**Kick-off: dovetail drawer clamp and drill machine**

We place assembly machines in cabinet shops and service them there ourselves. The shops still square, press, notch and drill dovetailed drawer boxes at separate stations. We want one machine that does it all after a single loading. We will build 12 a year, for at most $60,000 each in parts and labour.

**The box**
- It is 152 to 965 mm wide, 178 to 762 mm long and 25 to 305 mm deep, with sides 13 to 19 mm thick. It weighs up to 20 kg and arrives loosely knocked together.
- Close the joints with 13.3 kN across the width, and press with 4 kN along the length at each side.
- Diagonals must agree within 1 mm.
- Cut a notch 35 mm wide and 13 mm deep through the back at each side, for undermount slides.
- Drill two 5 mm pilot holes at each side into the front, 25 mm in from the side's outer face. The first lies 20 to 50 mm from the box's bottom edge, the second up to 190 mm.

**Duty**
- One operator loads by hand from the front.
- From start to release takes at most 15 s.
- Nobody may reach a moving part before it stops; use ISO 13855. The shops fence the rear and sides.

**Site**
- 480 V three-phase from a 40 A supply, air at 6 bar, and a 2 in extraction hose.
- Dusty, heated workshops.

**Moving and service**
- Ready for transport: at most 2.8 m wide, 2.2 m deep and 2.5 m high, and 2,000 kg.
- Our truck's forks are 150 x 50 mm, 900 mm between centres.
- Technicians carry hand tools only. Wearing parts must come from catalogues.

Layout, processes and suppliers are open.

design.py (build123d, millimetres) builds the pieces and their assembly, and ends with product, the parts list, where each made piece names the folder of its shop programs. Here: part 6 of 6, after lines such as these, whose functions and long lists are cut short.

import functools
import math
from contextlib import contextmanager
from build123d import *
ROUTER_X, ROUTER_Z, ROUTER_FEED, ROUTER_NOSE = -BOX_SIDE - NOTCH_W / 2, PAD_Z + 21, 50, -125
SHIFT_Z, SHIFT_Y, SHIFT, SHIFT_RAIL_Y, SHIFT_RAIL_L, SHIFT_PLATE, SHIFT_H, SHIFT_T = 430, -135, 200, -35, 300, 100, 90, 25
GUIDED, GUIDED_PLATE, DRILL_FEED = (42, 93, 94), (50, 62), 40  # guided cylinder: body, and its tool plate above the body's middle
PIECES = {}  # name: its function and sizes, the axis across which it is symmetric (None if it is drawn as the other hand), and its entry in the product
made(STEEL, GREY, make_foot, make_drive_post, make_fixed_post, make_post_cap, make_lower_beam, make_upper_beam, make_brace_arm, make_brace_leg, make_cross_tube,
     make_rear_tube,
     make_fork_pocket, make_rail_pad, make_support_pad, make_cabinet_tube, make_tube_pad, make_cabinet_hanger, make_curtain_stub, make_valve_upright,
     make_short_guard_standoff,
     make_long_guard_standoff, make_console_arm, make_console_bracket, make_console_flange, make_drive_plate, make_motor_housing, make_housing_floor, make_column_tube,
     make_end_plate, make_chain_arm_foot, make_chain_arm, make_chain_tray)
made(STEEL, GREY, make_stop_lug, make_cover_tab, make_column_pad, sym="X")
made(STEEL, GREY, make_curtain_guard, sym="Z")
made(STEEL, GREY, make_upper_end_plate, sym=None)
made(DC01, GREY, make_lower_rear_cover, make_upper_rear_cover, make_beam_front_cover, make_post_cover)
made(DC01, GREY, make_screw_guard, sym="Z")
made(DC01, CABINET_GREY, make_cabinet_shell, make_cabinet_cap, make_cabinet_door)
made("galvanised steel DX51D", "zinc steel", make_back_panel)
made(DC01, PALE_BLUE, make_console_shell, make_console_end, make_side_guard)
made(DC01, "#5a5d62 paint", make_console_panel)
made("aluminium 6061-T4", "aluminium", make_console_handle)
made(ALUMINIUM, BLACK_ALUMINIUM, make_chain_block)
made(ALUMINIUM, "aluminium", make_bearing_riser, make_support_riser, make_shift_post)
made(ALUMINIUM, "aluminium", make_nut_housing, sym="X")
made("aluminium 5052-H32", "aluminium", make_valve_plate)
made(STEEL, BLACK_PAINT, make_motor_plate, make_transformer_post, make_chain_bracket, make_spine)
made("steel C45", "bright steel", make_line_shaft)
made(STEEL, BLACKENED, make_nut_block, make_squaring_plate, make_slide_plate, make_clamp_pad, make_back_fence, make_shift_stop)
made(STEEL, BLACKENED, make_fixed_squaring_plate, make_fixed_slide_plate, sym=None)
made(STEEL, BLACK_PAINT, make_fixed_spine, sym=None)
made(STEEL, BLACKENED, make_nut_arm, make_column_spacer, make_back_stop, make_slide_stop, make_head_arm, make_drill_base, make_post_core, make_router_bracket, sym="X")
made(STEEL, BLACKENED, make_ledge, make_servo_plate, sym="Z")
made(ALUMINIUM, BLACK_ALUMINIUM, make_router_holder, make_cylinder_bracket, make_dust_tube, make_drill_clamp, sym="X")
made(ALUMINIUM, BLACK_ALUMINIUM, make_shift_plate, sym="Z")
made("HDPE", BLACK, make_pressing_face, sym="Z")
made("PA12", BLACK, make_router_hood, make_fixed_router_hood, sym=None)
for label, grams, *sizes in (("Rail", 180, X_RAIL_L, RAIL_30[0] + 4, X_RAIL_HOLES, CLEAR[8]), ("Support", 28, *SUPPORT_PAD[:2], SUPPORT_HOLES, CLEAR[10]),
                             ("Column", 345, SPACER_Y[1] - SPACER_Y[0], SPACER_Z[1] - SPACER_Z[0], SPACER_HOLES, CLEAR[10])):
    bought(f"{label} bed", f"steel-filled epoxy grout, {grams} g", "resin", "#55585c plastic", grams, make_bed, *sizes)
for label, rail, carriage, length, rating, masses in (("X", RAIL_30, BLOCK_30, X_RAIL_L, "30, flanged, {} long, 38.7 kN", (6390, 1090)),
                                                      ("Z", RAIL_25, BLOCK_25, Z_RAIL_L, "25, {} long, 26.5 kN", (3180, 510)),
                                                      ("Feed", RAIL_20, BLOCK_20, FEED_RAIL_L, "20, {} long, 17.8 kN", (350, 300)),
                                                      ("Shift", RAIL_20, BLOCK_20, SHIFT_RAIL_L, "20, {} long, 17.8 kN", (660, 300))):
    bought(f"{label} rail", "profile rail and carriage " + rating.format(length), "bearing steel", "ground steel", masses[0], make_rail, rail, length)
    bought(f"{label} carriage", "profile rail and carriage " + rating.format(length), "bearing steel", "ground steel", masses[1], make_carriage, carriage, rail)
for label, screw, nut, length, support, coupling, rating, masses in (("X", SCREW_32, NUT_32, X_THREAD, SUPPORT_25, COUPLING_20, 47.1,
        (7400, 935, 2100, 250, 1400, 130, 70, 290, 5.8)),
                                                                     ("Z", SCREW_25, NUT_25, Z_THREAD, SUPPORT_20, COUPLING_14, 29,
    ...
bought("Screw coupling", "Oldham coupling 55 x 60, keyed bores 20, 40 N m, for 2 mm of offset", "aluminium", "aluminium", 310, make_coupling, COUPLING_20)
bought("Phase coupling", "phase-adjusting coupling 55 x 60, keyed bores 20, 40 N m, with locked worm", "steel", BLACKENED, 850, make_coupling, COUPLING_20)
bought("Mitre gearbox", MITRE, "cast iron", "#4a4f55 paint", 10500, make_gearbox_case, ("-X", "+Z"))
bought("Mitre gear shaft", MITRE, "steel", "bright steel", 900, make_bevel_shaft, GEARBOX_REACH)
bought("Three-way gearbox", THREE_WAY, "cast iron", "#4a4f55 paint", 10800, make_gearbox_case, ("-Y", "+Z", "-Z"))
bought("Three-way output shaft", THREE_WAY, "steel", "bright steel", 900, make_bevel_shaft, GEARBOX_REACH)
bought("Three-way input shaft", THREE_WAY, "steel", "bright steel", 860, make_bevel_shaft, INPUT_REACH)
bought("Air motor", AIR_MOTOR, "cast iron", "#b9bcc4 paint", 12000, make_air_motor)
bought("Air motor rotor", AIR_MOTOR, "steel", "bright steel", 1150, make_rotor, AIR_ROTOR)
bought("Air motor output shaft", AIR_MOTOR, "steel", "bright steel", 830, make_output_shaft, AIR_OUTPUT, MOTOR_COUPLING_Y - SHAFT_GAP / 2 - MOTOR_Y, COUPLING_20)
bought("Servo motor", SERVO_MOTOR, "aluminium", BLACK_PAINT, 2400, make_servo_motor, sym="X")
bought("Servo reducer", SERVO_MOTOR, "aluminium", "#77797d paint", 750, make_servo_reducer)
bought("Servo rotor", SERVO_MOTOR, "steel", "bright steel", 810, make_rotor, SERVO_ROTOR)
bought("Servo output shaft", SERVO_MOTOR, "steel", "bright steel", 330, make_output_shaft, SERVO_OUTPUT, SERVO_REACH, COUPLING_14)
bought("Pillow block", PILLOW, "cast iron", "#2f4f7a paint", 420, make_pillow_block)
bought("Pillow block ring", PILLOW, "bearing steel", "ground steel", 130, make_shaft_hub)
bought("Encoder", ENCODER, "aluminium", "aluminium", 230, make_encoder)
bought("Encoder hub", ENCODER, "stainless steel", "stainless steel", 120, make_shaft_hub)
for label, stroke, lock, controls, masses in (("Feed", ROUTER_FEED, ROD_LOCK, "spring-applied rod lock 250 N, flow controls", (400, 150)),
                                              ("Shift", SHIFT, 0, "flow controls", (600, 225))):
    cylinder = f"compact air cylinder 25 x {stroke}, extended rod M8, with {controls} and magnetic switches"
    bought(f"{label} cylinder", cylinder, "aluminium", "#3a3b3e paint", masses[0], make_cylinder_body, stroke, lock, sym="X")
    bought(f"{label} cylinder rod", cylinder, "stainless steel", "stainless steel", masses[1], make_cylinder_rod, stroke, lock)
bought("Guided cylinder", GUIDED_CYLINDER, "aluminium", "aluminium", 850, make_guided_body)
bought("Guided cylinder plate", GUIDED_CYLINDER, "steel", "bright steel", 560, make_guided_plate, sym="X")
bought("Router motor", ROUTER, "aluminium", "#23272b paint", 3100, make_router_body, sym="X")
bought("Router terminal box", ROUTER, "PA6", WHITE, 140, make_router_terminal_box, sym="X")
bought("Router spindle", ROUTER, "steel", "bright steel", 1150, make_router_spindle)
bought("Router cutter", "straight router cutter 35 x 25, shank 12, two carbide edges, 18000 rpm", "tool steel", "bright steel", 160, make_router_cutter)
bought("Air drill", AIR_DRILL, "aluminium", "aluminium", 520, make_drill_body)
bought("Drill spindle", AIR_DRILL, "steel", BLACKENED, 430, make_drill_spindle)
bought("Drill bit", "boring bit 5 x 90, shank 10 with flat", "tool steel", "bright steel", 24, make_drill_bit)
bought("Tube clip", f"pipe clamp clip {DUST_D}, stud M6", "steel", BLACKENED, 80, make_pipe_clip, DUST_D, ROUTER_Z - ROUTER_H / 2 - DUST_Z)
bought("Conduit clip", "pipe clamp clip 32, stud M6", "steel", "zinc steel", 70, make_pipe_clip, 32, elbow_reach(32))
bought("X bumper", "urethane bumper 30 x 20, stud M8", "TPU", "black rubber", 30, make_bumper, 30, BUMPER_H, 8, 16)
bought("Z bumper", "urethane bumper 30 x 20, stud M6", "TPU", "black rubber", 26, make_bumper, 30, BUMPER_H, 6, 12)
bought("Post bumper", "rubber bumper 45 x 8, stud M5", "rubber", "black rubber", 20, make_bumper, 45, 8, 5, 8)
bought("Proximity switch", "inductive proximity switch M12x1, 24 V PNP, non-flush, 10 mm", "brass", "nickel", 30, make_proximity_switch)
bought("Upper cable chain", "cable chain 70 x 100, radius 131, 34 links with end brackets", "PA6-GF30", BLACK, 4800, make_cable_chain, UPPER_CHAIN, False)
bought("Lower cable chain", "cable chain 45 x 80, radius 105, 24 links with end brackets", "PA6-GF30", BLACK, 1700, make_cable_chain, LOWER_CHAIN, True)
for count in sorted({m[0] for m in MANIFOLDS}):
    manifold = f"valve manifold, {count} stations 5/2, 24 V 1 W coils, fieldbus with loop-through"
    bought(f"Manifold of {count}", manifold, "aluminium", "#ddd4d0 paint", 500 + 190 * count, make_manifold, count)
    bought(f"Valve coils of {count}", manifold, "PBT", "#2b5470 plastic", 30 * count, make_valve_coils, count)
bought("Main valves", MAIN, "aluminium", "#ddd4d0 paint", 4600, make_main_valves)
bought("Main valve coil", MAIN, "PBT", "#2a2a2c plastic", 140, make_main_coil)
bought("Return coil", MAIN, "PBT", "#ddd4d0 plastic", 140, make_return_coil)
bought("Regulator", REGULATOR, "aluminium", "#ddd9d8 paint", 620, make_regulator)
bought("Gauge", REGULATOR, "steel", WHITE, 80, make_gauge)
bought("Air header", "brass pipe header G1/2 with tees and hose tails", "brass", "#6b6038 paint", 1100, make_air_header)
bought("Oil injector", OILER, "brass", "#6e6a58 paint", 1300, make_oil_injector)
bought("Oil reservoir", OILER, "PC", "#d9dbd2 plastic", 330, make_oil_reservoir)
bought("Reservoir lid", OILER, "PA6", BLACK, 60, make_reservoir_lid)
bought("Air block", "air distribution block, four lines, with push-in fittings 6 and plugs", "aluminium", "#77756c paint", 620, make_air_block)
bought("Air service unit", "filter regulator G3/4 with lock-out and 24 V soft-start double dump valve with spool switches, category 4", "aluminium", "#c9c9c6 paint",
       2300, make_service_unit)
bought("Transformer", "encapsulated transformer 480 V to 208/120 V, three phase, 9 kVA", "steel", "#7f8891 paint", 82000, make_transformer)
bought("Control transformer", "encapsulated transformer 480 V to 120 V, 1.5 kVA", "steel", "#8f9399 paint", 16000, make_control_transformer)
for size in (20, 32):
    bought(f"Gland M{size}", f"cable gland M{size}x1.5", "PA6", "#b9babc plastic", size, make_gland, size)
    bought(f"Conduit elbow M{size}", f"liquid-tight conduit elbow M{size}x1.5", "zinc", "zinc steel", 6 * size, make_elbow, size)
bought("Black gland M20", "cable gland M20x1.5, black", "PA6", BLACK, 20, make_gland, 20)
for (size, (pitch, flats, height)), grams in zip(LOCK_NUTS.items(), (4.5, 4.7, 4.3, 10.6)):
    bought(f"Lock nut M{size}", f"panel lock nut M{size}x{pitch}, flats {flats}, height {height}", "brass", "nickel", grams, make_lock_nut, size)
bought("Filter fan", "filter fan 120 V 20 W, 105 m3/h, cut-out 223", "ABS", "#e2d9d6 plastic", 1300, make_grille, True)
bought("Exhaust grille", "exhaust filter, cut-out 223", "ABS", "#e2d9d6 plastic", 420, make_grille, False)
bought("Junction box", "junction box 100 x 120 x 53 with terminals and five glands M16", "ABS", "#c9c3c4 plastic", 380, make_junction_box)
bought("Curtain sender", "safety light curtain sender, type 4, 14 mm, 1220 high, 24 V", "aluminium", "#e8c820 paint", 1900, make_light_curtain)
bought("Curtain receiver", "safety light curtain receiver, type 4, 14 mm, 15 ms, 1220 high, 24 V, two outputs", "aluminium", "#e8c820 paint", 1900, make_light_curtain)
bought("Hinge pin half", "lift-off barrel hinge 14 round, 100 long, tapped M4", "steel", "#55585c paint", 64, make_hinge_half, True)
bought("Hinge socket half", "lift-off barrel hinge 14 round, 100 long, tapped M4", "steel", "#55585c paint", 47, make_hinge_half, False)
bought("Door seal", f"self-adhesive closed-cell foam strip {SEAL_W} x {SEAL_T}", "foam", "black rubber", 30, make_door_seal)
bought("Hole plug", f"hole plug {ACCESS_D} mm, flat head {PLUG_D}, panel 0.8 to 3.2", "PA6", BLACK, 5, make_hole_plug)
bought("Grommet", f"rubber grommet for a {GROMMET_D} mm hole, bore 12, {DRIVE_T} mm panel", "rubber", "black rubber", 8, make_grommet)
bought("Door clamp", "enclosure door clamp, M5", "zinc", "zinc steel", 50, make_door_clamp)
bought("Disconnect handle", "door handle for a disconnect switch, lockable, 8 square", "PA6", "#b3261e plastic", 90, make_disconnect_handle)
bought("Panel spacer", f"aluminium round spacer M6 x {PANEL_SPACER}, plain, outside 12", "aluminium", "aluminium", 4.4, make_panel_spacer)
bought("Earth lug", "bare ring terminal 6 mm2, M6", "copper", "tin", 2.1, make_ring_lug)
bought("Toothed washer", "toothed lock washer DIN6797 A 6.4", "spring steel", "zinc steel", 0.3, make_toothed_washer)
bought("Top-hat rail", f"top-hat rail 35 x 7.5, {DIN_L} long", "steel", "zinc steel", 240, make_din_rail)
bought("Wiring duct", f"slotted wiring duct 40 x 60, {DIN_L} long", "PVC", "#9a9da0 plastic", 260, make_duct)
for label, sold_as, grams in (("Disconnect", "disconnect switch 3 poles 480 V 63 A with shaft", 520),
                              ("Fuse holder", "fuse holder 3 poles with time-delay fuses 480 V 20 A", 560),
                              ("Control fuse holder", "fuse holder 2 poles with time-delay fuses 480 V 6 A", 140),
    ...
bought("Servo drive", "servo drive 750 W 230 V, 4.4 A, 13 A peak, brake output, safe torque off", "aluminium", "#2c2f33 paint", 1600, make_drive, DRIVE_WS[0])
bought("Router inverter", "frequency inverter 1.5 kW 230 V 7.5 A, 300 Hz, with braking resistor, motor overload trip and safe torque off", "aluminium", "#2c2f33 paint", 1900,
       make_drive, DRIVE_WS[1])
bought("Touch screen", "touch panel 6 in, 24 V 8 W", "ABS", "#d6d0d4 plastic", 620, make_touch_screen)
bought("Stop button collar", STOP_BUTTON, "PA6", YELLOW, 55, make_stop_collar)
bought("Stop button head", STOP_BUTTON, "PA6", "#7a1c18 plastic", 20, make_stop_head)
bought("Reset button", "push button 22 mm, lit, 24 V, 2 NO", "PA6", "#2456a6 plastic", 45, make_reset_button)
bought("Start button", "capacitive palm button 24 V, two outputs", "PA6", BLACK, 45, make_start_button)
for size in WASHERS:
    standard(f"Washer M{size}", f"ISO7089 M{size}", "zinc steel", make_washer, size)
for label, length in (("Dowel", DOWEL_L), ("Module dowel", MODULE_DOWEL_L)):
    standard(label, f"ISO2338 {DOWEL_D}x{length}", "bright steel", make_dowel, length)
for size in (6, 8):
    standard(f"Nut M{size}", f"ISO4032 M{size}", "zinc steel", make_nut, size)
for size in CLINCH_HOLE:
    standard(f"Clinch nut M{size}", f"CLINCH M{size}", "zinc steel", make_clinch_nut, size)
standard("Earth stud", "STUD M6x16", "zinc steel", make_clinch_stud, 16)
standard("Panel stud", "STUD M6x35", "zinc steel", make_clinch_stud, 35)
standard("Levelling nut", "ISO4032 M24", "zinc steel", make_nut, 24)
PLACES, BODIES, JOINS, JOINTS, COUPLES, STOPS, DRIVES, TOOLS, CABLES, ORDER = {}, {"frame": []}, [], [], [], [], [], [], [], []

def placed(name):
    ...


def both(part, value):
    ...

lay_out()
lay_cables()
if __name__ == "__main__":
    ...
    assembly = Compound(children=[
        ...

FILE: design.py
        *placed("X rail"),  # X rail
        *placed("X ball screw"),  # X ball screw
        *placed("X ball nut"),  # X ball nut
        *placed("Nut block"),  # Nut block
        *placed("X fixed support"),  # X fixed support
        *placed("X fixed bearing rings"),  # X fixed bearing rings
        *placed("X shaft nut"),  # X shaft nut
        *placed("X floating bearing ring"),  # X floating bearing ring
        *placed("X floating support"),  # X floating support
        *placed("Cap screw M10x75"),  # Cap screw M10x75
        *placed("Nut arm"),  # Nut arm
        *placed("Cap screw M8x30"),  # Cap screw M8x30
        *placed("X bumper"),  # X bumper
        *placed("Proximity switch"),  # Proximity switch
        *placed("Lock nut M12"),  # Lock nut M12
        *placed("Lower rear cover"),  # Lower rear cover
        *placed("Upper rear cover"),  # Upper rear cover
        *placed("Button screw M6x12"),  # Button screw M6x12
        *placed("Hole plug"),  # Hole plug
        *placed("Beam front cover"),  # Beam front cover
        *placed("X carriage"),  # X carriage
        *placed("Post cover"),  # Post cover
        *placed("Post bumper"),  # Post bumper
        *placed("Column tube"),  # Column tube
        *placed("Column pad"),  # Column pad
        *placed("End plate"),  # End plate
        *placed("Dowel"),  # Dowel
        *placed("Washer M12"),  # Washer M12
        *placed("Hex bolt M12x40"),  # Hex bolt M12x40
        *placed("Upper end plate"),  # Upper end plate
        *placed("Cap screw M10x20"),  # Cap screw M10x20
        *placed("Chain tray"),  # Chain tray
        *placed("Clinch nut M6"),  # Clinch nut M6
        *placed("Hex bolt M8x16"),  # Hex bolt M8x16
        *placed("Lower cable chain"),  # Lower cable chain
        *placed("Button screw M6x16"),  # Button screw M6x16
        *placed("Chain arm foot"),  # Chain arm foot
        *placed("Chain arm"),  # Chain arm
        *placed("Junction box"),  # Junction box
        *placed("Button screw M5x10"),  # Button screw M5x10
        *placed("Chain block"),  # Chain block
        *placed("Hex bolt M8x35"),  # Hex bolt M8x35
        *placed("Hex bolt M8x20"),  # Hex bolt M8x20
        *placed("Button screw M6x20"),  # Button screw M6x20
        *placed("Column bed"),  # Column bed
        *placed("Module dowel"),  # Module dowel
        *placed("Column spacer"),  # Column spacer
        *placed("Spine"),  # Spine
        *placed("Squaring plate"),  # Squaring plate
        *placed("Cap screw M10x30"),  # Cap screw M10x30
        *placed("Ledge"),  # Ledge
        *placed("Cap screw M10x40"),  # Cap screw M10x40
        *placed("Back stop"),  # Back stop
        *placed("Cap screw M8x40"),  # Cap screw M8x40
        *placed("Z rail"),  # Z rail
        *placed("Cap screw M6x25"),  # Cap screw M6x25
        *placed("Z carriage"),  # Z carriage
        *placed("Slide stop"),  # Slide stop
        *placed("Cap screw M8x80"),  # Cap screw M8x80
        *placed("Z bumper"),  # Z bumper
        *placed("Support riser"),  # Support riser
        *placed("Z ball screw"),  # Z ball screw
        *placed("Z ball nut"),  # Z ball nut
        *placed("Nut housing"),  # Nut housing
        *placed("Z fixed support"),  # Z fixed support
        *placed("Z fixed bearing rings"),  # Z fixed bearing rings
        *placed("Z shaft nut"),  # Z shaft nut
        *placed("Z floating bearing ring"),  # Z floating bearing ring
        *placed("Z floating support"),  # Z floating support
        *placed("Z key"),  # Z key
        *placed("Z coupling"),  # Z coupling
        *placed("Cap screw M8x110"),  # Cap screw M8x110
        *placed("Slide plate"),  # Slide plate
        *placed("Head arm"),  # Head arm
        *placed("Clamp pad"),  # Clamp pad
        *placed("Countersunk screw M6x16"),  # Countersunk screw M6x16
        *placed("Feed rail"),  # Feed rail
        *placed("Cap screw M8x16"),  # Cap screw M8x16
        *placed("Feed carriage"),  # Feed carriage
        *placed("Router holder"),  # Router holder
        *placed("Router motor"),  # Router motor
        *placed("Router spindle"),  # Router spindle
        *placed("Router terminal box"),  # Router terminal box
        *placed("Router bracket"),  # Router bracket
        *placed("Cap screw M6x20"),  # Cap screw M6x20
        *placed("Tube clip"),  # Tube clip
        *placed("Router hood"),  # Router hood
        *placed("Button screw M4x12"),  # Button screw M4x12
        *placed("Dust tube"),  # Dust tube
        *placed("Router cutter"),  # Router cutter
        *placed("Washer M8"),  # Washer M8
        *placed("Cylinder bracket"),  # Cylinder bracket
        *placed("Feed cylinder"),  # Feed cylinder
        *placed("Feed cylinder rod"),  # Feed cylinder rod
        *placed("Cap screw M5x30"),  # Cap screw M5x30
        *placed("Nut M8"),  # Nut M8
        *placed("Cap screw M6x80"),  # Cap screw M6x80
        *placed("Back fence"),  # Back fence
        *placed("Servo plate"),  # Servo plate
        *placed("Servo motor"),  # Servo motor
        *placed("Servo rotor"),  # Servo rotor
        *placed("Servo output shaft"),  # Servo output shaft
        *placed("Servo reducer"),  # Servo reducer
        *placed("Cap screw M5x25"),  # Cap screw M5x25
        *placed("Set screw M5x8"),  # Set screw M5x8
        *placed("Screw guard"),  # Screw guard
        *placed("Cap screw M10x65"),  # Cap screw M10x65
        *placed("Pressing face"),  # Pressing face
        *placed("Countersunk screw M6x20"),  # Countersunk screw M6x20
        *placed("Drill base"),  # Drill base
        *placed("Shift rail"),  # Shift rail
        *placed("Shift carriage"),  # Shift carriage
        *placed("Shift plate"),  # Shift plate
        *placed("Guided cylinder"),  # Guided cylinder
        *placed("Guided cylinder plate"),  # Guided cylinder plate
        *placed("Cap screw M6x45"),  # Cap screw M6x45
        *placed("Drill clamp"),  # Drill clamp
        *placed("Air drill"),  # Air drill
        *placed("Drill spindle"),  # Drill spindle
        *placed("Cap screw M6x40"),  # Cap screw M6x40
        *placed("Drill bit"),  # Drill bit
        *placed("Cap screw M6x35"),  # Cap screw M6x35
        *placed("Shift post"),  # Shift post
        *placed("Shift cylinder"),  # Shift cylinder
        *placed("Shift cylinder rod"),  # Shift cylinder rod
        *placed("Shift stop"),  # Shift stop
        *placed("Cap screw M8x55"),  # Cap screw M8x55
        *placed("Hex bolt M8x100"),  # Hex bolt M8x100
        *placed("Cap screw M10x35"),  # Cap screw M10x35
        *placed("Fixed spine"),  # Fixed spine
        *placed("Fixed squaring plate"),  # Fixed squaring plate
        *placed("Fixed slide plate"),  # Fixed slide plate
        *placed("Fixed router hood"),  # Fixed router hood
        *placed("Chain bracket"),  # Chain bracket
        *placed("Cap screw M6x16"),  # Cap screw M6x16
        *placed("Air block"),  # Air block
        *placed("Upper cable chain"),  # Upper cable chain
        *placed("Console shell"),  # Console shell
        *placed("Clinch nut M4"),  # Clinch nut M4
        *placed("Console end"),  # Console end
        *placed("Start button"),  # Start button
        *placed("Button screw M4x10"),  # Button screw M4x10
        *placed("Console handle"),  # Console handle
        *placed("Gland M20"),  # Gland M20
        *placed("Lock nut M20"),  # Lock nut M20
        *placed("Hex bolt M6x12"),  # Hex bolt M6x12
        *placed("Console panel"),  # Console panel
        *placed("Touch screen"),  # Touch screen
        *placed("Stop button collar"),  # Stop button collar
        *placed("Stop button head"),  # Stop button head
        *placed("Reset button"),  # Reset button
        *placed("Lock nut M22"),  # Lock nut M22
        *placed("Button screw M4x8"),  # Button screw M4x8
        *placed("Valve plate"),  # Valve plate
        *placed("Manifold of 5"),  # Manifold of 5
        *placed("Valve coils of 5"),  # Valve coils of 5
        *placed("Manifold of 9"),  # Manifold of 9
        *placed("Valve coils of 9"),  # Valve coils of 9
        *placed("Manifold of 10"),  # Manifold of 10
        *placed("Valve coils of 10"),  # Valve coils of 10
        *placed("Main valves"),  # Main valves
        *placed("Main valve coil"),  # Main valve coil
        *placed("Return coil"),  # Return coil
        *placed("Regulator"),  # Regulator
        *placed("Gauge"),  # Gauge
        *placed("Air header"),  # Air header
        *placed("Oil injector"),  # Oil injector
        *placed("Oil reservoir"),  # Oil reservoir
        *placed("Reservoir lid"),  # Reservoir lid
        *placed("Air service unit"),  # Air service unit
        *placed("Transformer post"),  # Transformer post
        *placed("Post core"),  # Post core
        *placed("Hex bolt M8x60"),  # Hex bolt M8x60
        *placed("Transformer"),  # Transformer
        *placed("Cabinet shell"),  # Cabinet shell
        *placed("Panel stud"),  # Panel stud
        *placed("Cabinet cap"),  # Cabinet cap
        *placed("Door seal"),  # Door seal
        *placed("Hinge pin half"),  # Hinge pin half
        *placed("Black gland M20"),  # Black gland M20
        *placed("Gland M32"),  # Gland M32
        *placed("Lock nut M32"),  # Lock nut M32
        *placed("Conduit elbow M20"),  # Conduit elbow M20
        *placed("Conduit elbow M32"),  # Conduit elbow M32
        *placed("Conduit clip"),  # Conduit clip
        *placed("Nut M6"),  # Nut M6
        *placed("Control transformer"),  # Control transformer
        *placed("Hex bolt M10x12"),  # Hex bolt M10x12
        *placed("Toothed washer"),  # Toothed washer
        *placed("Earth lug"),  # Earth lug
        *placed("Cap screw M6x12"),  # Cap screw M6x12
        *placed("Panel spacer"),  # Panel spacer
        *placed("Back panel"),  # Back panel
        *placed("Earth stud"),  # Earth stud
        *placed("Top-hat rail"),  # Top-hat rail
        *placed("Wiring duct"),  # Wiring duct
        *placed("Button screw M5x8"),  # Button screw M5x8
        *placed("Disconnect"),  # Disconnect
        *placed("Fuse holder"),  # Fuse holder
        *placed("Control fuse holder"),  # Control fuse holder
        *placed("Circuit breaker"),  # Circuit breaker
        *placed("Control breaker"),  # Control breaker
        *placed("Contactor"),  # Contactor
        *placed("Power supply"),  # Power supply
        *placed("Controller"),  # Controller
        *placed("Input and output module"),  # Input and output module
        *placed("Safety relay"),  # Safety relay
        *placed("Fuse block"),  # Fuse block
        *placed("Branch breaker"),  # Branch breaker
        *placed("Terminal strip"),  # Terminal strip
        *placed("Servo drive"),  # Servo drive
        *placed("Router inverter"),  # Router inverter
        *placed("Filter fan"),  # Filter fan
        *placed("Exhaust grille"),  # Exhaust grille
        *placed("Cabinet door"),  # Cabinet door
        *placed("Hinge socket half"),  # Hinge socket half
        *placed("Disconnect handle"),  # Disconnect handle
        *placed("Door clamp"),  # Door clamp
        *placed("Button screw M5x35"),  # Button screw M5x35
        *placed("Side guard"),  # Side guard
        *placed("Button screw M8x12"),  # Button screw M8x12
        *placed("Curtain receiver"),  # Curtain receiver
        *placed("Curtain sender"),  # Curtain sender
    ])

    product = {
        "name": "Dovetail drawer clamp and drill system",
        "yearly": 12,
        "pieces": {name: PIECES[name][3] for name in PLACES},
        "bodies": BODIES,
        "joins": JOINS,
        "joints": JOINTS,
        "stops": STOPS,
        "couples": COUPLES,
        "drives": DRIVES,
        "tools": TOOLS,
        "slings": [[f"{chain} cable chain-1", "frame", "column"] for chain in ("Upper", "Lower")],
        # Rails: 480 V 3 ph from a 40 A supply, by the disconnect; 20 A fuses to the 9 kVA transformer (11 A), 6 A fuses to the control transformer (3 A).
        #   208 V 25 A from the 9 kVA transformer, by the 25 A breaker and two contactors in series, to a 16 A breaker for each column's drive and inverter.
        #   120 V 12.5 A from the control transformer, by the 10 A breaker, to the fan and to the supply of the 24 V 10 A rail.
        #   24 V by the fuse block, 2 A a branch, to controller, modules, safety relays, drives, panel, valves, brakes and sensors. Air: 6 bar from the service unit.
        #   Earth: from the mains cable to the stud on the back panel and to the earth terminals; from there to frame and cabinet, to the door,
        #   to the 208 V star point, to one leg of the 120 V winding, and in each outgoing cable to its transformer or motor.
        # Z servos (4.4 A, 13 A peak) and their 24 V brakes: one drive each, orange cable; their encoders: grey cable to the same drive. Both are screened and unbroken.
        # Routers (6.2 A): one inverter each, which trips on overload; a screened, unbroken grey cable to the plug on the router.
        # X air motor: two hoses from the main valves; X encoder: black cable to the controller's counter.
        # The three main coils (close, open, creep), the dump valve's two and their spool switches: by the valve plate's junction box and terminal strip 1
        #   to safety relay 2 and to outputs of module 2 that this relay feeds.
        # Each cylinder has one 5/2 station (6 mm tubes, A and B), each rod lock and each router's sealing air one, and each air drill two (10 mm tube);
        #   the manifolds hang on the controller's bus cable, and all other ports are plugged.
        # Home and limit switches, and the switches of all six cylinders: their cords, by the chains and junction boxes, to the input modules.
        #   The drills shift, and X opens, only when both drill feeds report that they are back.
        # Console cable, terminal strip 2: both start buttons to the controller, the reset button to both safety relays, and the stop button to safety relay 1,
        #   which drops safety relay 2 at once and both contactors after 0.4 s.
        # Light curtain (black cables): safety relay 2. At once it takes the torque off both servos, so that their brakes set; cuts the main coils, so that the
        #   closed centre brakes the air motor; vents all air by the double dump valve, so that the rod locks set; and has the inverters brake the routers,
        #   whose torque it takes off after 0.4 s. The cutters stand 707 behind the beams, 0.44 s for a hand. It is reset only when all spools are home.
        # The rear, and both sides up to the curtain's guards, are fenced where the machine is set up.
        "cables": CABLES,
        "order": ORDER,
        "show": [
            {"move": {"x": -420}, "seconds": 1.2},
            {"move": both("z", -320), "seconds": 1},
            {"move": {**both("router feed", ROUTER_FEED), **both("router", 1440), **both("drill feed", DRILL_FEED), **both("drill", 1080)}, "seconds": 0.8},
            {"move": {**both("router feed", 0), **both("drill feed", 0)}, "seconds": 0.4},
            {"move": both("drill shift", SHIFT), "seconds": 0.4},
            {"move": {**both("drill feed", DRILL_FEED), **both("drill", 2160)}, "seconds": 0.5},
            {"move": both("drill feed", 0), "seconds": 0.3},
            {"move": {"x": 0, **both("z", 0), **both("drill shift", 0)}, "seconds": 1.4},
        ],
        "spec": {"grams": 1815000, "volts": 480, "loads": [{"joint": "x", "newtons": 13300}, *({"joint": name, "newtons": 4000} for name in both("z", 0))]},
    }
